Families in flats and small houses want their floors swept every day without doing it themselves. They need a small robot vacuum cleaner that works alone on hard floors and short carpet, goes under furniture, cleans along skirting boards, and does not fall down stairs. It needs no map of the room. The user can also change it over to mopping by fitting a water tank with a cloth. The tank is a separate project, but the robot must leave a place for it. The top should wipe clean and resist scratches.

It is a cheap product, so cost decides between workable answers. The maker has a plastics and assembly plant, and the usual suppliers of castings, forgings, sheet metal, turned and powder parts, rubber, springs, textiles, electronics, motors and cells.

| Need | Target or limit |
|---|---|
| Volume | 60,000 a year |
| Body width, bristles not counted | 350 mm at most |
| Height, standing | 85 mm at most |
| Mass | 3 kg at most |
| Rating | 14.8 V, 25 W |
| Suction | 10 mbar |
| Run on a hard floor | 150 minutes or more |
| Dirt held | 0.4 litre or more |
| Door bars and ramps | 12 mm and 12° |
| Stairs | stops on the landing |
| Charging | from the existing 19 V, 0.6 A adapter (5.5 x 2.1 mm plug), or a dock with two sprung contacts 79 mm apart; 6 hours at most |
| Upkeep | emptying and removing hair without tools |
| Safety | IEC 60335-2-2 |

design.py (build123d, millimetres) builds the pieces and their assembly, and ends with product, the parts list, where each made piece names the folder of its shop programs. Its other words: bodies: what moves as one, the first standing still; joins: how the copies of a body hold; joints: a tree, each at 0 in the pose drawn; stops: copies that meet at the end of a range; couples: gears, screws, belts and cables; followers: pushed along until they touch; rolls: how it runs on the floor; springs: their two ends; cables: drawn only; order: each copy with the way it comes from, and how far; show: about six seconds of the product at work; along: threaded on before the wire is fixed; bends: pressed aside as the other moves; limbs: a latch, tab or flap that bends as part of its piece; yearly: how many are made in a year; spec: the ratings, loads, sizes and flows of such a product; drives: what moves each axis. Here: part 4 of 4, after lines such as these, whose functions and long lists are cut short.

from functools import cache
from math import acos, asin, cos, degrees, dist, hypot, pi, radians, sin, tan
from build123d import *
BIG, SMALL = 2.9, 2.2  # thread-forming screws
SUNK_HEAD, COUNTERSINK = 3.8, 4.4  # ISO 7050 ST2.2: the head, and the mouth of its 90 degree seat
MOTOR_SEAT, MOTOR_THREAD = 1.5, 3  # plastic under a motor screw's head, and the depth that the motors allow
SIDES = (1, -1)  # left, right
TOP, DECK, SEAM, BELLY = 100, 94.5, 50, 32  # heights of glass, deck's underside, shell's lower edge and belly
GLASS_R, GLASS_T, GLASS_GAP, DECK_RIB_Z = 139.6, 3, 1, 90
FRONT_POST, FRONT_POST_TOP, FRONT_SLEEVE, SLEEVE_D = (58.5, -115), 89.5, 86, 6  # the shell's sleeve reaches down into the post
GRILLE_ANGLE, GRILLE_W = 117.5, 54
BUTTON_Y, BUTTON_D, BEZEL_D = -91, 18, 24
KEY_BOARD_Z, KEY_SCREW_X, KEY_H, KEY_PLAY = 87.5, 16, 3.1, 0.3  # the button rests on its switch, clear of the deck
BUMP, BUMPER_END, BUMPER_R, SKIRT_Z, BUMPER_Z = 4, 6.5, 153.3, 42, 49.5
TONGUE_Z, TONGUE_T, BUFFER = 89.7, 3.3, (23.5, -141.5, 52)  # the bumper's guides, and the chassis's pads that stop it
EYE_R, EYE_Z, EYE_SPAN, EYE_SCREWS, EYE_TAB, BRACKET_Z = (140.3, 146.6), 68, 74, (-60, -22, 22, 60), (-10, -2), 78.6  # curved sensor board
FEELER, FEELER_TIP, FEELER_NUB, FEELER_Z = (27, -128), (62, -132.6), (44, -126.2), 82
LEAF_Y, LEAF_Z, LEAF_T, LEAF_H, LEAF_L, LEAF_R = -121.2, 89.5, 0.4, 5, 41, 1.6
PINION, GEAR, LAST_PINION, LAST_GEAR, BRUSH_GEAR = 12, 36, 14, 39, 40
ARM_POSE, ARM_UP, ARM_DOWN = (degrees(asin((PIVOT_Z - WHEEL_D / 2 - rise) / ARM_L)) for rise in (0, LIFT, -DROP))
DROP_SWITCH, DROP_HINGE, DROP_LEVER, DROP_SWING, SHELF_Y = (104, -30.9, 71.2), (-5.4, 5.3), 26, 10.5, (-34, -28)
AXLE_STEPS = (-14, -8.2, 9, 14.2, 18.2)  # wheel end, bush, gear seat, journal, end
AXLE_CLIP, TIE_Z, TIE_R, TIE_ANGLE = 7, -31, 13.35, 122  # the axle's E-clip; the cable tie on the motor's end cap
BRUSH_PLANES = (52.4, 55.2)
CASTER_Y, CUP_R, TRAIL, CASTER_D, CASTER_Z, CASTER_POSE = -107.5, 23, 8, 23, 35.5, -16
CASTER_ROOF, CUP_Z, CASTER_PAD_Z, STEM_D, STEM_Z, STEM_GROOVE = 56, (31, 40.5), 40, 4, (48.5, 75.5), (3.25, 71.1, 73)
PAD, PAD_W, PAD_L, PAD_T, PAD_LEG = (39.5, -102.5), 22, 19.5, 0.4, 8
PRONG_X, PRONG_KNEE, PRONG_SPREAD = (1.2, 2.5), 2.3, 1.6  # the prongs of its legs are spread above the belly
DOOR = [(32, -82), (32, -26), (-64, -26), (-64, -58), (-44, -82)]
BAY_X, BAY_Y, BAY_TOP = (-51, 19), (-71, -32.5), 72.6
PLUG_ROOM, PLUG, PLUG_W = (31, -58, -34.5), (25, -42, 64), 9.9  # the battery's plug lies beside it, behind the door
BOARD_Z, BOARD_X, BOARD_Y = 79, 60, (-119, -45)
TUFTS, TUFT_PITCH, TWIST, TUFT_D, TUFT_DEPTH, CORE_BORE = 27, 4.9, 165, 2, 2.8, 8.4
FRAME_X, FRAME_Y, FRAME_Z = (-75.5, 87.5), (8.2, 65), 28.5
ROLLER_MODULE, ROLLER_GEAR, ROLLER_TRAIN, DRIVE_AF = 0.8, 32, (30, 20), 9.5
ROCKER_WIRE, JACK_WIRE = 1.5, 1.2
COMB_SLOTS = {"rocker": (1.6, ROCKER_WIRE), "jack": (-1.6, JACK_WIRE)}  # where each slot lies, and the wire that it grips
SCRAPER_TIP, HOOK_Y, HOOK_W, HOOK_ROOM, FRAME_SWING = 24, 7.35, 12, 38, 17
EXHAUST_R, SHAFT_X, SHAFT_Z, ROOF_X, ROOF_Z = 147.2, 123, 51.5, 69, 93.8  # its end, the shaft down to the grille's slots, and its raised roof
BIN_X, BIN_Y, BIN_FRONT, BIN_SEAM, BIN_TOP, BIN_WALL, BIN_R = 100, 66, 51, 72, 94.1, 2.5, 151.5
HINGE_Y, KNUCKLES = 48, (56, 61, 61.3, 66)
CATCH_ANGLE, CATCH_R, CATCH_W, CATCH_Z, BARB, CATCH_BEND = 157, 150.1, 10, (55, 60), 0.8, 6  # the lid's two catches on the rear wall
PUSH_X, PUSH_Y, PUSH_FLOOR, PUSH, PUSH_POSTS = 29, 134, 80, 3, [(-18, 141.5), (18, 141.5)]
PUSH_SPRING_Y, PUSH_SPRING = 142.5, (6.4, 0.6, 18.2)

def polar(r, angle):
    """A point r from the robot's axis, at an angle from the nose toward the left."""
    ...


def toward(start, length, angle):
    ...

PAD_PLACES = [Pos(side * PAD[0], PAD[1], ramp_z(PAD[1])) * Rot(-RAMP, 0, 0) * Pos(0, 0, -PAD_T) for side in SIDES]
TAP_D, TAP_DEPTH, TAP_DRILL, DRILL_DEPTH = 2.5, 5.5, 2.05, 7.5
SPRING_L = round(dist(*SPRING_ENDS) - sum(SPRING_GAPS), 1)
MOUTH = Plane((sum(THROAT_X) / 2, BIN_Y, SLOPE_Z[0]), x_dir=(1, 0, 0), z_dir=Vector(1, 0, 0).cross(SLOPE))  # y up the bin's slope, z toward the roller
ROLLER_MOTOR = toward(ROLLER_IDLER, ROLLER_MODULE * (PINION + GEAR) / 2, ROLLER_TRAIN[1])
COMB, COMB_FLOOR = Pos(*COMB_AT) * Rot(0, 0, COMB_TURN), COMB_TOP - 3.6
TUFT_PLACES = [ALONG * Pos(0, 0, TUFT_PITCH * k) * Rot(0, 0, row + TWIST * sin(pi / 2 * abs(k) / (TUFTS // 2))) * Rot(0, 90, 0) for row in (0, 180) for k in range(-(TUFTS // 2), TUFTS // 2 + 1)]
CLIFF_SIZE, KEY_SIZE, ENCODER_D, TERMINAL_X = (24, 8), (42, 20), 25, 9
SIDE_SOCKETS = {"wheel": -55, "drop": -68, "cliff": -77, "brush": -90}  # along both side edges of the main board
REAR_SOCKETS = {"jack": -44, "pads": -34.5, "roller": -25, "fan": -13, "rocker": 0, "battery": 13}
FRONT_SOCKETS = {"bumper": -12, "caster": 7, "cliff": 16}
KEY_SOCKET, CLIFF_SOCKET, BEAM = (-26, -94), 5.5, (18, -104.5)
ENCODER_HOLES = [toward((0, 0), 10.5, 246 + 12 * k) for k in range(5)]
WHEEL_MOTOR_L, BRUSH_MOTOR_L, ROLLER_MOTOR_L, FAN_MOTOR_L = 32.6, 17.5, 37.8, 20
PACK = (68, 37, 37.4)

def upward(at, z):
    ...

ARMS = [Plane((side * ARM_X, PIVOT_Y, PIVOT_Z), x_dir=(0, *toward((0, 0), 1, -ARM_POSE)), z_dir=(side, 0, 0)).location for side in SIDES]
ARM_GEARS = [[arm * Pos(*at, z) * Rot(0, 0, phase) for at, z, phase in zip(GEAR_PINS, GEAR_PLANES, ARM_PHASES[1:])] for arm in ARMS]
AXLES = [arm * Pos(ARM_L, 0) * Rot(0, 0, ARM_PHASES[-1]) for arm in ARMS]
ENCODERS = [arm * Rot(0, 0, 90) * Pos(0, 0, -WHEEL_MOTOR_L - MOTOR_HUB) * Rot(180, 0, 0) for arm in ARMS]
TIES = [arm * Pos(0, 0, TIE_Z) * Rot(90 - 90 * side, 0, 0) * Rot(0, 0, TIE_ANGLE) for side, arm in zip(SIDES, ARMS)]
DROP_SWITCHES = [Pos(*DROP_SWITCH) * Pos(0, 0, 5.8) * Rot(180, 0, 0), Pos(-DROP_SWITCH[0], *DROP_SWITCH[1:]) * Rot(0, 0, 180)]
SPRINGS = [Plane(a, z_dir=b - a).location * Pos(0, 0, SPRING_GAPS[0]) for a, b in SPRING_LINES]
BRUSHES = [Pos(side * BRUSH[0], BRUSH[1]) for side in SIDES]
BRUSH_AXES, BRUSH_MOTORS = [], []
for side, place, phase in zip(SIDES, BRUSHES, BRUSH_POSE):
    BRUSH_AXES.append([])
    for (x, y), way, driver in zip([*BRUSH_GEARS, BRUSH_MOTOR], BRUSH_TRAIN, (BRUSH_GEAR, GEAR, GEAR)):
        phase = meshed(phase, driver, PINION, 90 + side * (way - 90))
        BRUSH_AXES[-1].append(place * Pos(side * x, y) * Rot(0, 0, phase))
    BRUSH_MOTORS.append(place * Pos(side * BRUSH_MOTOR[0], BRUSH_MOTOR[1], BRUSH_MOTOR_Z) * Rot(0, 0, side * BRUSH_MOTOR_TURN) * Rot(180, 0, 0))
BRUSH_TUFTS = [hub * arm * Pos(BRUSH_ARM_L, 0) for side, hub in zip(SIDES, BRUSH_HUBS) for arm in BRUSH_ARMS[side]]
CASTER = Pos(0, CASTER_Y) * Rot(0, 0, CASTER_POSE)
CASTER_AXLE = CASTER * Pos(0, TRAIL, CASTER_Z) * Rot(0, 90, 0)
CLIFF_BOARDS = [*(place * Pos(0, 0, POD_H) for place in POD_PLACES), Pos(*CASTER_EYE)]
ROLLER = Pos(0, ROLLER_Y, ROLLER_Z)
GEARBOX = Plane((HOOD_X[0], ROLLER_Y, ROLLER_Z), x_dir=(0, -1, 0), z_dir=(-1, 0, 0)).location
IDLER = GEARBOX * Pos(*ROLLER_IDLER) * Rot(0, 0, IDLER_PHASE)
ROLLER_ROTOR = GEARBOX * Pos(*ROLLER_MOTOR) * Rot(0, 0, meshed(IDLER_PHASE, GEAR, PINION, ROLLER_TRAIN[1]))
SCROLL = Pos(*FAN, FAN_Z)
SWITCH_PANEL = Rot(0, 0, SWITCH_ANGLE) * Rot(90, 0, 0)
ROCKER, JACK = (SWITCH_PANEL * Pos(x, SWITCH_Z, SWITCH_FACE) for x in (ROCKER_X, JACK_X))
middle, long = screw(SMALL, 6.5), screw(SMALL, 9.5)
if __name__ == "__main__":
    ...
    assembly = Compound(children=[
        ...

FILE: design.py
        *[upward(at, PUSH_FLOOR - BIN_WALL - 0.5) * middle for at in PUSH_POSTS],  # Release screw
    ])


# The product

def made(folder, material, finish, **more):
    return {"folder": folder, "material": material, "finish": finish, **more}


def bought(name, material, finish, grams, **more):
    return {"bought": name, "material": material, "finish": finish, "grams": grams, **more}


def motor(name, grams, pitch):
    return bought(name, "steel", "zinc steel", grams, threads=[{"male": False, "d": 2.5, "pitch": 0.45, "from": [x, 0, 0], "to": [x, 0, -MOTOR_THREAD]} for x in (pitch / 2, -pitch / 2)])


def locking_screw(length, grams):
    thread = {"male": True, "d": 2.5, "pitch": 0.45, "from": [0, 0, 0], "to": [0, 0, -length]}
    return bought(f"pan head screw M2.5 x {length}, cross recess, with nylon patch to DIN 267-28", "steel", "zinc steel", grams, threads=[thread])


def sunk_tapping(length, grams):
    thread = {"male": True, "d": SMALL, "pitch": -0.8, "from": [0, 0, (SMALL - COUNTERSINK) / 2], "to": [0, 0, -length]}
    return bought(f"countersunk tapping screw ST2.2 x {length}, cross recess, head to ISO 7050", "steel", "zinc steel", grams, threads=[thread])


def shaft_thread(z):
    return [{"male": False, "d": TAP_D, "pitch": 0.45, "from": [0, 0, z], "to": [0, 0, z + TAP_DEPTH]}]


def copies(name, count=1, group=0):
    """The copies of a piece, or one side's share of them."""
    return [f"{name}-{group * count + k + 1}" for k in range(count)]


def point(place, *local):
    return [round(v, 3) for v in (place * Pos(*local) if local else place).position]


def way(place, *local):
    return [round(b - a, 5) for a, b in zip(place.position, (place * Pos(*(local or (0, 0, 1)))).position)]


def put(names, direction=None, travel=40, **more):
    return {"put": [names] if isinstance(names, str) else names, **({"from": direction, "travel": travel} if direction else {}), **more}


def group(name, *steps):
    return {"group": name, "steps": list(steps)}


def hinge(name, on, moves, at, axis, **more):
    return {"name": name, "type": "hinge", "on": on, "moves": moves, "at": at, "axis": axis, **more}


def slide(name, on, moves, at, axis, travel, **more):
    return {"name": name, "type": "slide", "on": on, "moves": moves, "at": at, "axis": axis, "range": [0, travel], **more}


def geared(follows, drive, driver_teeth, follower_teeth, between):
    return {"follows": follows, "drive": drive, "ratio": -driver_teeth / follower_teeth, "between": between}


BLACK, WHITE, YELLOW, BLUE, NATURAL = "#1b1b1d plastic", "#dcdce2 plastic", "#e8cc3a plastic", "#44587a plastic", "#efeee6 plastic"
POM = "acetal (POM)"
WHEEL_MOTOR = "brushed DC motor 365, 14.4 V, 6500 rpm, 5 mN m, 0.3 A, knurled shaft and rear shaft"
SIDE_MOTOR = "brushed DC motor 500, 32 x 17.5, 12 V, 4250 rpm, 2 mN m, 0.1 A, knurled shaft"
ROLLER_DRIVE = "brushed DC motor 385, 14.4 V, 9500 rpm, 8 mN m, 0.7 A, knurled shaft 9.5 long"
FAN_DRIVE = "brushless DC motor with driver, 27 x 20, 14.8 V, 16000 rpm, 6 mN m, 10 W, knurled shaft"
MICROSWITCH, ROCKER_SWITCH = "microswitch KW10, 12.8 x 5.8, with a spring lever 26 long, 30 V 1 A", "snap-in rocker switch KCD11, 15 x 10.5, 24 V 6 A"
TACT = "tact switch 6 x 6 x 3.1, surface-mount, 12 V 50 mA"
UP, DOWN, X, Y = [0, 0, 1], [0, 0, -1], [1, 0, 0], [0, 1, 0]
BACK_X, FORWARD = [-1, 0, 0], [0, -1, 0]

pieces = {
    **{name: made(name.lower().replace(" ", "_"), material, finish) for material, finish, names in (
        ("ABS V0", BLACK, ["Chassis", "Battery door"]),
        ("ABS", BLACK, ["Grille", "Switch panel", "Left bumper rim", "Right bumper rim", "Left wheel cover", "Right wheel cover", "Left arm case", "Right arm case",
                        "Left arm lid", "Right arm lid", "Left brush case", "Right brush case", "Roller housing", "Roller case",
                        "Roller cover", "Scraper bar", "Fan scroll", "Fan cover", "Duct lid", "Impeller", "Impeller shroud", "Cliff pod", "Sensor hood"]),
        ("ABS", WHITE, ["Top shell", "Bumper"]), ("ABS", YELLOW, ["Roller core", "Roller frame"]), ("ABS", "#b9babd plastic", ["Release button", "Filter frame"]), ("ABS", "chrome", ["Bezel"]),
        ("PC", "#060607 plastic", ["Window"]), ("PC", "#cfe6dc plastic", ["Button"]), ("PC", BLUE, ["Bin", "Bin lid"]),
        (POM, NATURAL, ["Wheel pinion", "Brush pinion", "Roller pinion", "Axle gear", "Brush gear", "Roller gear"]), ("PA6", NATURAL, ["Roller idler"]),
        ("alloy steel 42CrMo4", "steel", ["Second gear"]), ("sintered steel", "steel", ["Third gear"]),
        (POM, BLACK, ["Left feeler", "Right feeler", "Caster cup", "Caster roller", "Wheel", "Wheel cap", "Left brush cover", "Right brush cover"]), (POM, YELLOW, ["Bearing cap"]), ("PA6", BLACK, ["Left side brush", "Right side brush"]),
        ("TPU", "#3a3d42 rubber", ["Tyre"]), ("rubber EPDM", "#262626 rubber", ["Buffer strip", "Scraper", "Fan pad"]), ("foam", "#303030 foam", ["Mouth gasket", "Outlet gasket", "Foam filter"]),
        ("spring steel", "steel", ["Wheel spring", "Release spring"]), ("cold-heading steel C10C", "zinc steel", ["Caster stem"]),
        ("FR4", "green", ["Main board", "Bumper board", "Key board", "Encoder board", "Floor sensor board"])) for name in names},
    "Arm gear": made("cluster_gear", POM, NATURAL), "Brush cluster": made("cluster_gear", POM, NATURAL),
    "Axle": made("axle", "free-cutting steel 11SMnPb30", "steel", threads=shaft_thread(AXLE_STEPS[0])),
    "Brush shaft": made("brush_shaft", "free-cutting steel 11SMnPb30", "steel"),
    "Leaf spring": made("leaf_spring", "stainless spring steel 301", "stainless steel", flexible=True),
    "Charging pad": made("charging_pad", "brass C260", "nickel", set=True),
    "Glass plate": bought("toughened glass 279 x 3, cut to shape, gold behind", "glass", "#c8b283 paint", 453),
    "Glass tape": bought("double-sided acrylic foam tape 12 x 0.8, 150 long", "foam", "#8a8a8a foam", 1),
    "Battery": bought("lithium-ion pack 4S 18650, 14.8 V 2600 mAh, with protection board, thermistor and lead", "plastic", "#2f6fb5 plastic", 200),
    "Battery plug": bought("latching plug, 3 poles, 3 mm, 7 A, on the pack's lead", "pa66", "black plastic", 0.7),
    "Battery socket": bought("snap-in panel socket, 3 poles, 3 mm, 7 A", "pa66", "black plastic", 0.9),
    "Cable tie": bought("cable tie 2.5 x 160, nylon, 80 N", "pa66", "natural white nylon", 0.3, flexible=True),
    "Wheel motor": motor(WHEEL_MOTOR, 58, 16), "Wheel rotor": bought(WHEEL_MOTOR, "steel", "steel", 1.4),
    "Brush motor": motor(SIDE_MOTOR, 36, 22), "Brush rotor": bought(SIDE_MOTOR, "steel", "steel", 0.6),
    "Roller motor": motor(ROLLER_DRIVE, 74, 16), "Roller rotor": bought(ROLLER_DRIVE, "steel", "steel", 1.5),
    "Fan motor": motor(FAN_DRIVE, 30, 16), "Fan rotor": bought(FAN_DRIVE, "steel", "steel", 0.7),
    "Encoder magnet": bought("bonded ferrite encoder disc 16 x 2.4, 12 poles", "ferrite", "#2b2b2b plastic", 1.8),
    "Drop switch": bought(MICROSWITCH, "pbt", "black plastic", 0.5), "Drop lever": bought(MICROSWITCH, "stainless steel 301", "stainless steel", 0.2, flexible=True),
    "Power switch": bought(ROCKER_SWITCH, "pa66", "black plastic", 1.4), "Rocker": bought(ROCKER_SWITCH, "pa66", "black plastic", 0.4),
    "Tact switch": bought(TACT, "pa66", "black plastic", 0.2), "Tact plunger": bought(TACT, "pa66", "black plastic", 0.02),
    "Charging socket": {"bought": "JACK 5.5x2.1", "finish": "black plastic"}, "Socket nut": {"bought": "ISO4035 M8x1"},
    "Axle bush": bought("sintered bronze bush 5 x 9 x 8", "sintered bronze", "bronze", 2.4), "Lid bush": bought("sintered bronze bush 3 x 6 x 4", "sintered bronze", "bronze", 0.6),
    "Brush bush": bought("sintered bronze bush 5 x 9 x 5", "sintered bronze", "bronze", 1.5),
    "Bearing outer ring": {"bought": "BEARING 685"}, "Bearing inner ring": {"bought": "BEARING 685"},
    "Brush tuft": bought("bundle of nylon bristles 0.2 x 62, folded over an anchor wire", "nylon", "black plastic", 0.5, flexible=True),
    "Roller tuft": bought("tuft of nylon bristles 0.15 x 14, folded over an anchor wire", "nylon", "black plastic", 0.04, flexible=True),
    "Screen": bought("polyester filter mesh, cut to size", "fabric", "white fabric", 0.6),
    "HEPA filter": bought("pleated HEPA filter 108 x 55 x 9", "paper", "white paper", 11),
    "Filter seal": bought("self-adhesive closed-cell foam tape 12 x 3", "foam", "#303030 foam", 0.8),
    "Seam seal": bought("self-adhesive soft polyurethane foam tape 2 x 2", "foam", "#303030 foam", 0.3),
    **{name: bought(f"knurled pin {d} x {length}, hardened steel", "steel", "steel", round(0.00616 * d * d * length, 2))
       for name, d, length in (("Hinge pin", 2, 10), ("Caster pin", 2, 36), ("Arm pin", 2, 16), ("Brush pin", 2, 14), ("Idler pin", 3, 12), ("Roller pin", 3, 16))},
    **{name: locking_screw(4, 0.35) for name in ("Wheel motor screw", "Brush motor screw", "Roller motor screw", "Fan motor screw")},
    "Wheel screw": locking_screw(6, 0.4),
    "Gearbox screw": sunk_tapping(19, 0.45), "Roller cover screw": sunk_tapping(6.5, 0.17),
    **{name: {"bought": size} for size, names in {
        "TAPPING 2.2x6.5": ["Key board screw", "Bumper board screw", "Feeler screw", "Leaf screw", "Main board screw", "Door screw", "Floor sensor screw", "Cover screw", "Housing screw",
                            "Scraper screw", "Release screw"],
        "TAPPING 2.2x9.5": ["Rim screw", "Arm screw", "Brush cover screw"],
        "TAPPING 2.9x9.5": ["Front shell screw", "Rear shell screw", "Spring screw"], "TAPPING 2.9x25": ["Fan screw"],
        "ISO7089 M2.5": ["Feeler washer", "Release washer"], "DIN6799 3.2": ["Axle clip"], "DIN6799 2.3": ["Shaft clip"]}.items() for name in names},
}

ROLLER_TUFTS = copies("Roller tuft", 2 * TUFTS)
bodies = {
    "frame": ["Chassis-1"],
    "bumper": ["Bumper-1", "Window-1", "Buffer strip-1", "Left bumper rim-1", "Right bumper rim-1", "Sensor hood-1", "Bumper board-1", *copies("Rim screw", 6), *copies("Bumper board screw", 4)],
    "button": ["Button-1", "Tact plunger-1"], "rocker": ["Rocker-1"],
    "caster": ["Caster cup-1", "Caster stem-1", "Caster pin-1"], "caster roller": ["Caster roller-1"],
    "roller": ["Roller core-1", "Roller gear-1", "Bearing outer ring-1", *ROLLER_TUFTS], "roller idler": ["Roller idler-1"], "roller rotor": ["Roller rotor-1", "Roller pinion-1"],
    "impeller": ["Impeller-1", "Impeller shroud-1", "Fan rotor-1"],
    "bin": ["Bin-1"], "bin lid": ["Bin lid-1", "Seam seal-1", "Outlet gasket-1", "Filter frame-1", "Screen-1", "Foam filter-1", "HEPA filter-1", "Filter seal-1", "Release spring-1", *copies("Hinge pin", 2)],
    "release": ["Release button-1", *copies("Release washer", 2), *copies("Release screw", 2)],
}
joins = [
    *([name, other, "glue"] for name in copies("Glass tape", 4) for other in ("Top shell-1", "Glass plate-1")), ["Caster stem-1", "Chassis-1", "snap"],
    ["Bezel-1", "Top shell-1", "glue"], ["Tact switch-1", "Key board-1", "solder"], ["Power switch-1", "Switch panel-1", "snap"],
    ["Window-1", "Bumper-1", "glue"], ["Buffer strip-1", "Bumper-1", "glue"], ["Caster stem-1", "Caster cup-1", "press"], ["Caster pin-1", "Caster cup-1", "press"],
    *([name, "Chassis-1", "snap"] for name in (*copies("Cliff pod", 3), "Roller frame-1")), *([name, "Chassis-1", "stake"] for name in copies("Charging pad", 2)),
    ["Roller pinion-1", "Roller rotor-1", "press"], ["Idler pin-1", "Roller case-1", "press"], ["Roller pin-1", "Roller cover-1", "press"], ["Mouth gasket-1", "Roller housing-1", "glue"],
    ["Bearing outer ring-1", "Roller core-1", "press"], ["Bearing inner ring-1", "Bearing cap-1", "press"],
    *([name, "Roller core-1", "press"] for name in ROLLER_TUFTS),  # each tuft's anchor wire bites into the wall of its hole, here and in the side brushes
    ["Battery socket-1", "Chassis-1", "snap"], ["Battery plug-1", "Battery socket-1", "snap"],
    ["Impeller-1", "Fan rotor-1", "press"], ["Impeller shroud-1", "Impeller-1", "weld"], ["Duct lid-1", "Fan cover-1", "weld"],
    ["Seam seal-1", "Bin lid-1", "glue"], ["Outlet gasket-1", "Bin lid-1", "glue"], ["Filter seal-1", "Bin lid-1", "glue"], *([name, "Filter seal-1", "press"] for name in ("Filter frame-1", "HEPA filter-1")),
    ["Screen-1", "Filter frame-1", "glue"], *([name, "Bin lid-1", "press"] for name in copies("Hinge pin", 2)),
]
joints = [
    slide("bumper", "frame", "bumper", [0, FRONT_POST[1], TONGUE_Z], Y, BUMP),  # a knock on the flank turns it 1.1 degrees about the far post, and trips one beam
    slide("button", "frame", "button", [0, BUTTON_Y, DECK], DOWN, 0.25, range=[-KEY_PLAY, 0.25]),  # the plunger stays down in the button's upward play
    hinge("rocker", "frame", "rocker", point(ROCKER), way(ROCKER, 1, 0, 0), range=[-11, 11]),
    hinge("caster swivel", "frame", "caster", point(CASTER, 0, 0, CASTER_ROOF), UP),
    hinge("caster roll", "caster", "caster roller", point(CASTER_AXLE), way(CASTER_AXLE)),
    hinge("roller", "frame", "roller", point(ROLLER), X), hinge("roller idler", "frame", "roller idler", point(IDLER, 0, 0, 6), X),
    hinge("roller rotor", "frame", "roller rotor", point(ROLLER_ROTOR), X), hinge("fan", "frame", "impeller", point(SCROLL), DOWN),
    slide("bin", "frame", "bin", [0, BIN_Y, BIN_SEAM], Y, 120, comes_out=True, after={"release": PUSH}),
    hinge("bin lid", "bin", "bin lid", [0, HINGE_Y, BIN_SEAM], X, range=[0, 180], after={"bin": 120, "left catch": CATCH_BEND, "right catch": CATCH_BEND}, holds_by="hand", lifted=True),
    slide("release", "bin lid", "release", [0, PUSH_SPRING_Y, PUSH_FLOOR], DOWN, PUSH),
]
stops = [
    *({"joint": "bumper", "at": end, "between": ["Bumper-1", other]} for end, other in ((0, "Top shell-1"), (BUMP, "Chassis-1"), (BUMP, "Top shell-1"))),
    {"joint": "button", "at": -KEY_PLAY, "between": ["Button-1", "Top shell-1"]}, {"joint": "button", "at": 0.25, "between": ["Tact plunger-1", "Tact switch-1"]},
    {"joint": "bin", "at": 0, "between": ["Bin-1", "Mouth gasket-1"]}, *({"joint": "bin lid", "at": end, "between": ["Bin lid-1", "Bin-1"]} for end in (0, 180)),
    {"joint": "release", "at": 0, "between": ["Release washer-1", "Bin lid-1"]}, {"joint": "release", "at": PUSH, "between": ["Release button-1", "Bin lid-1"]},
]
couples = [geared("roller idler", "roller", ROLLER_GEAR, LAST_PINION, ["Roller idler-1", "Roller gear-1"]), geared("roller rotor", "roller idler", GEAR, PINION, ["Roller pinion-1", "Roller idler-1"])]
# Ratios: wheel 75.2, side brush 30, roller 6.86, at 0.9 a stage; the peaks are what the current limits let through.
drives = [{"joint": "roller", "by": ["Roller motor-1", "Roller rotor-1"], "rated": 0.044, "peak": 0.13, "speed": 8300},
          {"joint": "fan", "by": ["Fan motor-1", "Fan rotor-1"], "rated": 0.006, "peak": 0.0085, "speed": 96000}]
springs = [{"copy": "Release spring-1", "from": ["bin lid", [0, PUSH_SPRING_Y, PUSH_FLOOR]], "to": ["release", [0, PUSH_SPRING_Y, TOP - 1.8]]},
           {"copy": "Leaf spring-1", "from": ["left feeler", [FEELER_NUB[0], FEELER_NUB[1] + 2, LEAF_Z]], "to": ["right feeler", [-FEELER_NUB[0], FEELER_NUB[1] + 2, LEAF_Z]]}]
followers, bends, limbs, side_groups = [], [], [], []

for k, (side, hand) in enumerate(zip(SIDES, ("left", "right"))):
    one = lambda name: f"{name}-{k + 1}"
    own = lambda name: f"{hand.title()} {name}-1"
    some = lambda name, count: copies(name, count, k)
    outward, inward = [side, 0, 0], [-side, 0, 0]
    arm, wheel_body, brush = f"{hand} arm", f"{hand} wheel", f"{hand} brush"
    arm_train = [(f"{hand} wheel rotor", one("Wheel pinion"), ARMS[k]), *zip((f"{hand} gear {n}" for n in (1, 2, 3)), (one("Arm gear"), one("Second gear"), one("Third gear")), ARM_GEARS[k]), (wheel_body, one("Axle gear"), AXLES[k])]
    brush_train = [(brush, one("Brush gear"), BRUSHES[k]), *zip((f"{brush} gear 2", f"{brush} gear 1", f"{brush} rotor"), (*some("Brush cluster", 2), one("Brush pinion")), BRUSH_AXES[k])]
    bodies |= {name: [gear] for name, gear, _ in arm_train + brush_train}
    bodies[f"{hand} wheel rotor"] += [one("Wheel rotor"), one("Encoder magnet")]
    bodies[wheel_body] += [one(name) for name in ("Axle", "Axle clip", "Wheel", "Wheel cap", "Tyre", "Wheel screw")]
    bodies[brush] += [one("Brush shaft"), one("Shaft clip"), own("side brush"), *some("Brush tuft", 3)]
    bodies[f"{brush} rotor"] += [one("Brush rotor")]
    bodies |= {arm: [own("arm case"), own("arm lid"), *(one(name) for name in ("Wheel motor", "Encoder board", "Cable tie", "Axle bush", "Lid bush")), *some("Arm screw", 3), *some("Arm pin", 3), *some("Wheel motor screw", 2)],
               f"{hand} feeler": [own("feeler")], f"{hand} drop lever": [one("Drop lever")]}
    joins += [[one(a), one(b), "press"] for a, b in (("Wheel pinion", "Wheel rotor"), ("Axle gear", "Axle"), ("Brush pinion", "Brush rotor"), ("Brush gear", "Brush shaft"))]
    joins += [[name, own(seat), "press"] for seat, names in (("arm case", [one("Axle bush"), *some("Arm pin", 3)]), ("arm lid", [one("Lid bush")]), ("brush case", [one("Brush bush"), *some("Brush pin", 2)]), ("side brush", some("Brush tuft", 3))) for name in names]
    joins += [[one("Tyre"), one("Wheel"), "overmould"], [one("Wheel cap"), one("Wheel"), "weld"], [one("Encoder magnet"), one("Wheel rotor"), "glue"],
              [one("Encoder board"), one("Wheel motor"), "solder"], [one("Cable tie"), one("Wheel motor"), "tie"], [own("side brush"), one("Brush shaft"), "snap"],
              [one("Drop switch"), "Chassis-1", "press"]]  # its two pins only locate it, and a post of the top shell keeps it down
    joints += [hinge(f"{hand} suspension", "frame", arm, point(ARMS[k]), X, range=[ARM_POSE - ARM_DOWN, ARM_POSE - ARM_UP], lifted=True),
               *(hinge(name, arm, name, point(place), X) for name, _, place in arm_train), *(hinge(name, "frame", name, point(place, 0, 0, BRUSH_PLANES[0]), UP) for name, _, place in brush_train),
               hinge(f"{hand} feeler", "frame", f"{hand} feeler", [side * FEELER[0], FEELER[1], FEELER_Z], [0, 0, side], range=[0, 8]),
               hinge(f"{hand} drop lever", "frame", f"{hand} drop lever", point(DROP_SWITCHES[k], *DROP_HINGE, 2.9), way(DROP_SWITCHES[k], 0, 0, -1), range=[-DROP_SWING, 0])]
    stops += [{"joint": f"{hand} suspension", "at": ARM_POSE - ARM_DOWN, "between": [own("arm case"), own("wheel cover")]}, {"joint": f"{hand} suspension", "at": ARM_POSE - ARM_UP, "between": [own("arm case"), "Chassis-1"]}]
    couples += [geared(a[0], b[0], *counts, [a[1], b[1]]) for a, b, counts in zip(arm_train[-2::-1], arm_train[::-1], [(LAST_GEAR, LAST_PINION)] + [(GEAR, PINION)] * 3)]
    couples += [geared(a[0], b[0], count, PINION, [a[1], b[1]]) for a, b, count in zip(brush_train[1:], brush_train, (BRUSH_GEAR, GEAR, GEAR))]
    drives += [{"joint": wheel_body, "by": [one("Wheel motor"), one("Wheel rotor")], "rated": 0.245, "peak": 0.4, "speed": 515},
               {"joint": brush, "by": [one("Brush motor"), one("Brush rotor")], "rated": 0.044, "peak": 0.15, "speed": 850}]
    followers += [{"joint": f"{hand} feeler", "between": [own("feeler"), "Bumper-1"], "toward": -1}, {"joint": f"{hand} drop lever", "between": [one("Drop lever"), own("arm lid")], "toward": -1}]
    bends += [["Leaf spring-1", own("feeler")], [one("Drop lever"), own("arm lid")]]
    root = Pos(*polar((CATCH_R + BIN_R) / 2, side * CATCH_ANGLE), BIN_SEAM - 0.1)
    limbs += [{"name": f"{hand} catch", "of": "Bin lid-1", "box": [point(root, -7, -5, CATCH_Z[0] - BIN_SEAM - 1), point(root, 7, 5, 0)],
               "at": point(root), "axis": way(Rot(0, 0, side * CATCH_ANGLE), -1, 0, 0), "range": [0, CATCH_BEND], "after": {"bin": 120}}]
    springs += [{"copy": one("Wheel spring"), "from": [arm, point(SPRINGS[k])], "to": ["frame", point(SPRINGS[k], 0, 0, SPRING_L)]}]
    side_groups += [
        group(f"{hand} axle", put(one("Axle")), put(one("Axle clip"), way(AXLES[k], -1, 0, 0), 10), put(one("Axle gear"), outward)), group(f"{hand} arm lid", put(own("arm lid")), put(one("Lid bush"), inward)),
        group(f"{hand} tyred wheel", put(one("Wheel")), put(one("Tyre"), in_place="poured"), put(one("Wheel cap"), outward)),
        group(f"{hand} wheel motor", put([one("Wheel motor"), one("Wheel rotor")]), put(one("Wheel pinion"), outward), put(one("Encoder board"), inward), put(one("Encoder magnet"), inward)),
        group(f"{hand} wheel module", put(own("arm case")), put(one("Axle bush"), inward), put(some("Arm pin", 3), outward), put(f"@{hand} wheel motor", inward, 50), put(some("Wheel motor screw", 2), outward),
              put(one("Cable tie"), in_place="tied"),
              *(put(gear, outward) for _, gear, _ in arm_train[1:4]), put(f"@{hand} axle", outward), put(f"@{hand} arm lid", outward), put(some("Arm screw", 3), outward),
              put(f"@{hand} tyred wheel", inward), put(one("Wheel screw"), inward)),
        group(f"{hand} brush cover", put(own("brush cover")), put([one("Brush motor"), one("Brush rotor")], UP), put(some("Brush motor screw", 2), DOWN), put(one("Brush pinion"), DOWN)),
        group(f"{hand} brush drive", put(own("brush case")), put(one("Brush bush"), DOWN), put(some("Brush pin", 2), UP), put(one("Brush shaft"), DOWN), put(one("Brush gear"), UP),
              *(put(gear, UP) for gear in some("Brush cluster", 2)), put(f"@{hand} brush cover", UP), put(one("Shaft clip"), outward, 15)),
        group(f"{hand} side brush", put(own("side brush")), *(put(name, way(place, 1, 0, 0), 15) for name, place in zip(some("Brush tuft", 3), BRUSH_TUFTS[3 * k:]))),
    ]

PANEL_OUT = way(SWITCH_PANEL)
order = [
    *side_groups,
    *(group(f"cliff sensor {n}", put(f"Cliff pod-{n}"), put(f"Floor sensor board-{n}", UP), put(f"Floor sensor screw-{n}", UP)) for n in (1, 2, 3)),
    group("caster", put("Caster cup-1"), put("Caster stem-1", UP), put("Caster roller-1", DOWN), put("Caster pin-1", way(CASTER_AXLE), 45)),
    group("roller cover", put("Roller cover-1"), put("Roller pin-1", X)),
    group("roller drive", put("Roller case-1"), put(["Roller motor-1", "Roller rotor-1"], X), put(copies("Roller motor screw", 2), BACK_X), put("Idler pin-1", BACK_X), put("Roller gear-1", BACK_X),
          put("Roller pinion-1", BACK_X), put("Roller idler-1", BACK_X), put("@roller cover", BACK_X), put("Roller cover screw-1", BACK_X)),
    group("roller housing", put("Roller housing-1"), put("Mouth gasket-1", way(MOUTH.location, 0, 0, -1)), put("@roller drive", BACK_X, 60), put(copies("Gearbox screw", 2), BACK_X)),
    group("roller", put("Roller core-1"), *(put(name, way(ROLLER * place), 20) for name, place in zip(ROLLER_TUFTS, TUFT_PLACES)), put(["Bearing outer ring-1", "Bearing inner ring-1"], X), put("Bearing cap-1", X)),
    group("roller frame", put("Roller frame-1"), put("Scraper-1", [0, 0.5, 0.866]), put("Scraper bar-1", UP), put(copies("Scraper screw", 4), DOWN)),
    group("impeller", put("Impeller-1"), put("Impeller shroud-1", UP)), group("fan cover", put("Fan cover-1"), put("Duct lid-1", UP)),
    group("fan", put("Fan scroll-1"), put(["Fan motor-1", "Fan rotor-1"], DOWN), put(copies("Fan motor screw", 2), UP), put("@impeller", UP), put("@fan cover", UP)),
    group("switch panel", put("Switch panel-1"), put(["Power switch-1", "Rocker-1"], PANEL_OUT), put("Charging socket-1", PANEL_OUT), put("Socket nut-1", way(SWITCH_PANEL, 0, 0, -1))),
    group("bumper", put("Bumper-1"), put("Window-1", FORWARD, 170), put("Buffer strip-1", FORWARD, 170), put("Sensor hood-1", DOWN), put("Bumper board-1", DOWN), put(copies("Bumper board screw", 4), DOWN)),
    group("filter", put("Filter frame-1"), put("Screen-1", UP), put("Foam filter-1", UP)),
    group("bin lid", put("Bin lid-1"), put("Outlet gasket-1", FORWARD), put("Release spring-1", UP), put("Release button-1", UP), put(copies("Release washer", 2), DOWN), put(copies("Release screw", 2), DOWN),
          put("Seam seal-1", DOWN), put("Filter seal-1", DOWN), put("HEPA filter-1", DOWN), put("@filter", DOWN)),
    group("bin", put("Bin-1"), put("@bin lid", UP), put("Hinge pin-1", X, 15), put("Hinge pin-2", BACK_X, 15)),
    group("key board", put("Key board-1"), put(["Tact switch-1", "Tact plunger-1"], UP)),
    group("top", put("Top shell-1"), put(copies("Glass tape", 4), UP), put("Glass plate-1", UP), put("Bezel-1", UP), put("Button-1", DOWN), put("@key board", DOWN), put(copies("Key board screw", 2), DOWN)),
    put("Chassis-1"), put(copies("Charging pad", 2), way(PAD_PLACES[0], 0, 0, -1)), *(put(f"@cliff sensor {n}", UP, 70) for n in (1, 2, 3)),
    put("Battery socket-1", DOWN, 50), put("Floor sensor board-4", UP), put("Floor sensor screw-4", UP), put("@caster", DOWN, 50),
    put("@left wheel module", DOWN, 70), put("@right wheel module", DOWN, 70), put(["Left wheel cover-1", "Right wheel cover-1"], path=[[0, -0.1, -40]]), put(copies("Cover screw", 6), DOWN),
    put(["Drop switch-1", "Drop lever-1"], UP), put(["Drop switch-2", "Drop lever-2"], UP), put(copies("Spring screw", 2), UP), put(copies("Wheel spring", 2), UP),
    put("@left brush drive", UP, 60), put("@right brush drive", UP, 60), put(copies("Brush cover screw", 6), UP),
    put("@roller housing", UP, 70), put(copies("Housing screw", 2), UP, 60), put(copies("Fan pad", 3), UP), put("@fan", UP, 60), put(copies("Fan screw", 3), UP),

    put("Main board-1", UP), put(copies("Main board screw", 4), UP), put(["Left feeler-1", "Right feeler-1"], UP), put(copies("Feeler washer", 2), UP), put(copies("Feeler screw", 2), UP),
    put("Leaf spring-1", UP), put("Leaf screw-1", UP), put("Grille-1", UP, 50), put("@switch panel", UP, 50), put("@bumper", FORWARD, 170), put("@bin", Y, 120), put("@top", UP, 60),
    put(copies("Front shell screw", 2), DOWN, 80), put(copies("Rear shell screw", 4), DOWN, 70), put("Left bumper rim-1", path=[[0, 0, -8], [20, -30, 0]]), put("Right bumper rim-1", path=[[0, 0, -8], [-20, -30, 0]]), put(copies("Rim screw", 6), DOWN),
    put("Battery plug-1", DOWN), put("Battery-1", DOWN, 60), put("Battery door-1", path=[[0, -1.6, -0.35], [0, 0, -40]], turn={"at": [0, DOOR[1][1], BELLY], "axis": X, "angle": 12}), put(copies("Door screw", 2), DOWN),
    put("@roller", path=[[3.8, 0, 0], [0, 0, -60]]), put("@roller frame", DOWN, turn={"at": [0, FRAME_Y[0], BELLY], "axis": X, "angle": -FRAME_SWING}),
    put("@left side brush", DOWN), put("@right side brush", DOWN),
]

# Supply rails
#   14.8 V, 5 A: the pack (protection board, thermistor), through its plug behind the door, the 5 A fuse and the rocker, which cuts every drive.
#   19 V, 0.6 A: the side socket or the two pads, through two diodes and a 1 A fuse to the MAX1873 step-down charger, which holds 0.6 A and 16.8 V by itself
#   5 V, 0.35 A (TPS5430, from the pack or the charging inlet): the buzzer.  3.3 V, 0.25 A (AMS1117): the STM32 controller, the sensors and their pulsed lamps
# Drivers and inputs on the main board; the controller reads each brushed motor's current, and stops one that jams
#   It holds the mean draw to 1.7 A by slowing the fan, then the roller, and backs only over floor that it has just crossed
#   wheel motors (0.3 A, held to 0.48 A for the gears' sake): a DRV8870 each; the five-core wheel lead also carries the Hall encoder
#   side brush motors (0.1 A at 12 V by pulse width, held to 0.33 A) and roller motor (0.7 A, held to 2 A): a DRV8870 each, by two wires.
#     These three drive one way only, with plus on pin 1 and the red wire. Plus on a motor's marked tag (its +x) turns it clockwise, seen from the shaft:
#     red goes to the marked tag of the roller's and the left brush's motor, and to the other tag of the right one, so that both brushes sweep inward
#   fan (0.7 A, 1 A at most): its own driver, with supply, speed and tacho in a four-core lead
#   drop switches: two wires each.  Three cliff sensors and the caster's sensor: three cores each
#   bumper board: seven cores.  Key board: five cores, 190 long, so that it is plugged with the top lying beside.  The feelers break two beams on the main board itself
#   Each lead between two boards goes pin for pin, and its red wire is pin 1
CORES = [f"{colour} plastic" for colour in ("red", "black", "yellow", "white", "blue", "green", "orange")]
PACK_CORES = (0, 2, 1)  # pins 1 to 3: red for plus, yellow for the thermistor, black for minus
SOCKET_Z = BOARD_Z + 4


def lead(d, core, *stations, on="frame", carried=1):
    """One wire through stations (place, heading). The first few lie on the body named, the others on the frame."""
    return {"d": d, "finish": CORES[core], "through": [[on if k < carried else "frame", list(at), list(heading)] for k, (at, heading) in enumerate(stations)]}


def harness(d, count, *stations, starts=None, spread=None, on="frame", carried=1, cores=range(len(CORES))):
    """Wires side by side, spread level across their way or along a direction, which a station may name; each may start with stations of its own."""
    def beside(k, at, heading, spread=spread):
        sideways = Vector(spread or (-heading[1], heading[0], 0)).normalized()
        return [round(v, 2) for v in Vector(at) + sideways * ((count - 1) / 2 - k) * (d + 0.1)], heading
    return [lead(d, cores[k], *(starts[k * carried:(k + 1) * carried] if starts else ()), *(beside(k, *station) for station in stations), on=on, carried=carried) for k in range(count)]


def rear_plug(name, beside=0):
    return (REAR_SOCKETS[name] + beside, BOARD_Y[1] - 2, SOCKET_Z), FORWARD


def front_plug(name):
    return (FRONT_SOCKETS[name], BOARD_Y[0], SOCKET_Z - 1), Y, BACK_X


def in_comb(name):
    y, d = COMB_SLOTS[name]
    return point(COMB, 0, y, COMB_FLOOR + d + 0.1), way(COMB, 1, 0, 0), UP


PANEL_IN = way(SWITCH_PANEL, 0, 0, -1)
PAD_TAGS = [(point(place, sum(PRONG_X) / 2 + PRONG_SPREAD, PAD_L / 2 + 1.5 * PAD_T, PAD_LEG - 1), way(place)) for place in PAD_PLACES]
CLIFF_PLUGS = [(point(place, CLIFF_SOCKET, 0, 4), UP, way(place, 0, -1, 0)) for place in CLIFF_BOARDS]
LOOP_Z = DECK_RIB_Z - 1.2
LEAD_UP_Y, LEAD_DOWN_Y = -47.4, -57  # the pack's lead lies in a loop, so that the pack comes out of its bay before its plug is pulled
PACK_LOOP = [(LEAD_UP_Y, 53, UP), (LEAD_UP_Y, 57.5, UP), ((LEAD_UP_Y + LEAD_DOWN_Y) / 2, 62.3, FORWARD), (LEAD_DOWN_Y, 57.5, DOWN), (LEAD_DOWN_Y, 44, DOWN), ((LEAD_DOWN_Y + PLUG[1]) / 2, 36.5, Y)]
ROLLER_TAGS = [(point(GEARBOX, *toward(ROLLER_MOTOR, side * TERMINAL_X, ROLLER_TRAIN[1] + 90), -ROLLER_MOTOR_L - 2), heading) for side, heading in zip(SIDES, ([1, -1, 0.5], [1, 0, 1.5]))]
cables = [
    *harness(1.5, 3, *(((PLUG[0], y, z), heading) for y, z, heading in PACK_LOOP), ((*PLUG[:2], PLUG[2] - 18), UP),
             starts=[(((sum(BAY_X) + PACK[0]) / 2, LEAD_UP_Y, z), X) for z in (44.4, 46, 47.6)], spread=X, cores=PACK_CORES),
    *harness(1.5, 3, ((*PLUG[:2], PLUG[2] + 6), (0, 0.2, 1)), ((20, -36.5, 82), (-1, 0, 0.4)), rear_plug("battery"), cores=PACK_CORES[::-1]),
    *harness(ROCKER_WIRE, 2, ((-103, 58.2, 65), X, UP), ((-82, 48.5, 66.5), (1, -0.4, 0.1), UP), in_comb("rocker"), ((-20, -14, 85), (1, -1, 0), (1, 1, 1.4)), rear_plug("rocker"),
             starts=[(point(ROCKER, 0, y, -16.5), PANEL_IN) for y in (5, 0)]),
    *harness(JACK_WIRE, 2, ((-116, 48, 63.5), (1, 0.9, 0), UP), ((-104, 55.8, 63.5), X, UP), ((-84, 46.5, 66), (1, -0.4, 0.1), UP), in_comb("jack"), ((-52, 8, 79), (0.3, -1, 0.2), (1, 0.3, 1)), rear_plug("jack"),
             starts=[(point(JACK, 0, y, -13), PANEL_IN) for y in (1.5, -1.5)]),
    lead(1.2, 0, PAD_TAGS[0], ((30, -80, 72), (-0.6, 0.7, 0.6)), ((5, -66, 76.8), (-1, 0.4, 0)), ((-24, -45, 76.8), (-0.3, 1, 0)), ((-29, -39.5, 80), (-1, 0, 0.6)), rear_plug("pads", 1)),
    lead(1.2, 1, PAD_TAGS[1], ((-37, -80, 74), (0, 0.8, 0.6)), ((-38, -66, 76.8), Y), ((-43, -45, 76.8), Y), ((-39.5, -39.5, 80), (1, 0, 0.8)), rear_plug("pads", -1)),
    *harness(1.3, 2, ((-28, -20, 77), (0.2, -1, 0.7)), rear_plug("roller"), starts=ROLLER_TAGS),
    *harness(1.1, 4, (point(SCROLL, -TERMINAL_X, 0, -FAN_MOTOR_L - 0.7), (-1, 0, -0.1)), ((5, -14, 66), (-1, -0.6, 1.2)), rear_plug("fan")),
    *harness(0.8, 7, ((*polar(EYE_R[0] - 3.5, sum(EYE_TAB) / 2), EYE_Z + 2.5), Y, X), ((-13, -128, 77), UP, Y), front_plug("bumper"), on="bumper"),
    *harness(0.8, 3, CLIFF_PLUGS[0], ((12, -130, 68), (0.3, 0.3, 1), (-1, -1, 0)), front_plug("cliff")),
    *harness(0.8, 3, CLIFF_PLUGS[3], ((7, -103, 75), FORWARD), ((7, -119, 72), FORWARD), ((7, -124, 77), UP), front_plug("caster"), spread=BACK_X),
    *harness(0.8, 5, ((0, BUTTON_Y + KEY_SIZE[1] / 2, KEY_BOARD_Z + 2.2), Y), ((-1, -73, LOOP_Z), Y), ((-2, -14, LOOP_Z), Y), ((KEY_SOCKET[0] / 2 - 1, -2, LOOP_Z), BACK_X),
             ((KEY_SOCKET[0], -14, LOOP_Z), FORWARD), ((KEY_SOCKET[0], KEY_SOCKET[1] + 4, LOOP_Z), FORWARD), ((*KEY_SOCKET, SOCKET_Z + 1), DOWN, X)),
]
for k, (side, hand) in enumerate(zip(SIDES, ("left", "right"))):
    at = lambda place, heading: ((side * place[0], *place[1:]), (side * heading[0], *heading[1:]))
    plug = lambda name, beside=0: at((BOARD_X, SIDE_SOCKETS[name] + beside, SOCKET_Z), BACK_X)
    on_motor = lambda r, angle, z: point(ARMS[k], *toward((0, 0), r, side * angle), z)
    wheel_tags = [station for n, hole in enumerate(ENCODER_HOLES[::side]) for station in (
        (point(ENCODERS[k], *hole, 1.2), (-side, 0, 0.5)), (on_motor(TIE_R + 0.9, TIE_ANGLE + 8 - 4 * n, TIE_Z), (side, 0, 0)),
        (on_motor(TIE_R + 5, TIE_ANGLE + 6.2 - 3.1 * n, TIE_Z + 4.5), way(TIES[k], 1, 0, 0)))]
    drop_tags = [at((DROP_SWITCH[0] - x, DROP_SWITCH[1] + 4.5, DROP_SWITCH[2] + 3.1), UP) for x in (0, 5.1)]
    inner_tag, outer_tag = sorted((point(BRUSH_MOTORS[k], x, 0, -BRUSH_MOTOR_L - 1.5) for x in (TERMINAL_X, -TERMINAL_X)), key=lambda p: abs(p[0]))
    cables += [*harness(0.9, 5, at((72, -52, 80), (-1, 0, 0.6)), plug("wheel"), starts=wheel_tags, spread=FORWARD, on=f"{hand} arm", carried=3),
               *harness(0.9, 2, at((95, -31, 82), (-0.6, -1, 0.2)), at((80, -62, 85), (-1, -0.7, 0)), plug("drop"), starts=drop_tags[::side]),
               *harness(0.8, 3, CLIFF_PLUGS[k + 1], (*at((96, -78, 73), (-1, 0, 0.6)), (0, -side, 1 - side)), plug("cliff"), spread=(0, -side, 0)),
               lead(0.9, 0, (outer_tag, UP), plug("brush", -side * 0.6)), lead(0.9, 1, (inner_tag, UP), at((70, -93, 87), (-0.5, 1, 0)), plug("brush", side * 0.6))]

STANDING = {f"{hand} suspension": ARM_POSE - ARM_UP for hand in ("left", "right")}

product = {
    "name": "Robot vacuum cleaner",  # with its dust bin in; the mopping tank that can take the bin's place, the dock and the remote are left out
    "yearly": 60000,
    "pieces": pieces, "bodies": bodies, "joins": joins, "joints": joints, "stops": stops, "couples": couples, "followers": followers,
    "bends": bends, "limbs": limbs, "springs": springs, "drives": drives, "cables": cables, "order": order,
    "rolls": {"along": FORWARD, "wheels": [["left wheel", "Tyre-1"], ["right wheel", "Tyre-2"]]},
    "show": [{"move": STANDING, "seconds": 1},
             {"move": {"roll": 300, "left brush": -720, "right brush": 720, "roller": 1440, "fan": 3600, "caster swivel": -CASTER_POSE, "caster roll": 1500}, "seconds": 3, "steady": True},
             {"move": {"bumper": BUMP}, "seconds": 0.5},
             {"move": {"bumper": 0, "roll": 150, "left brush": -1080, "right brush": 1080, "roller": 2160, "fan": 5400, "caster swivel": 180}, "seconds": 1.5}],
    "spec": {"size": [None, None, TOP], "grams": 2600, "volts": 14.8, "watts": 25,
             "flows": [{"of": "air", "bar": 0.01, "in": [7.5, 18, 33], "out": point(Rot(0, 0, GRILLE_ANGLE), -11, 3 - EXHAUST_R, 63), "bore": 4}]},
}
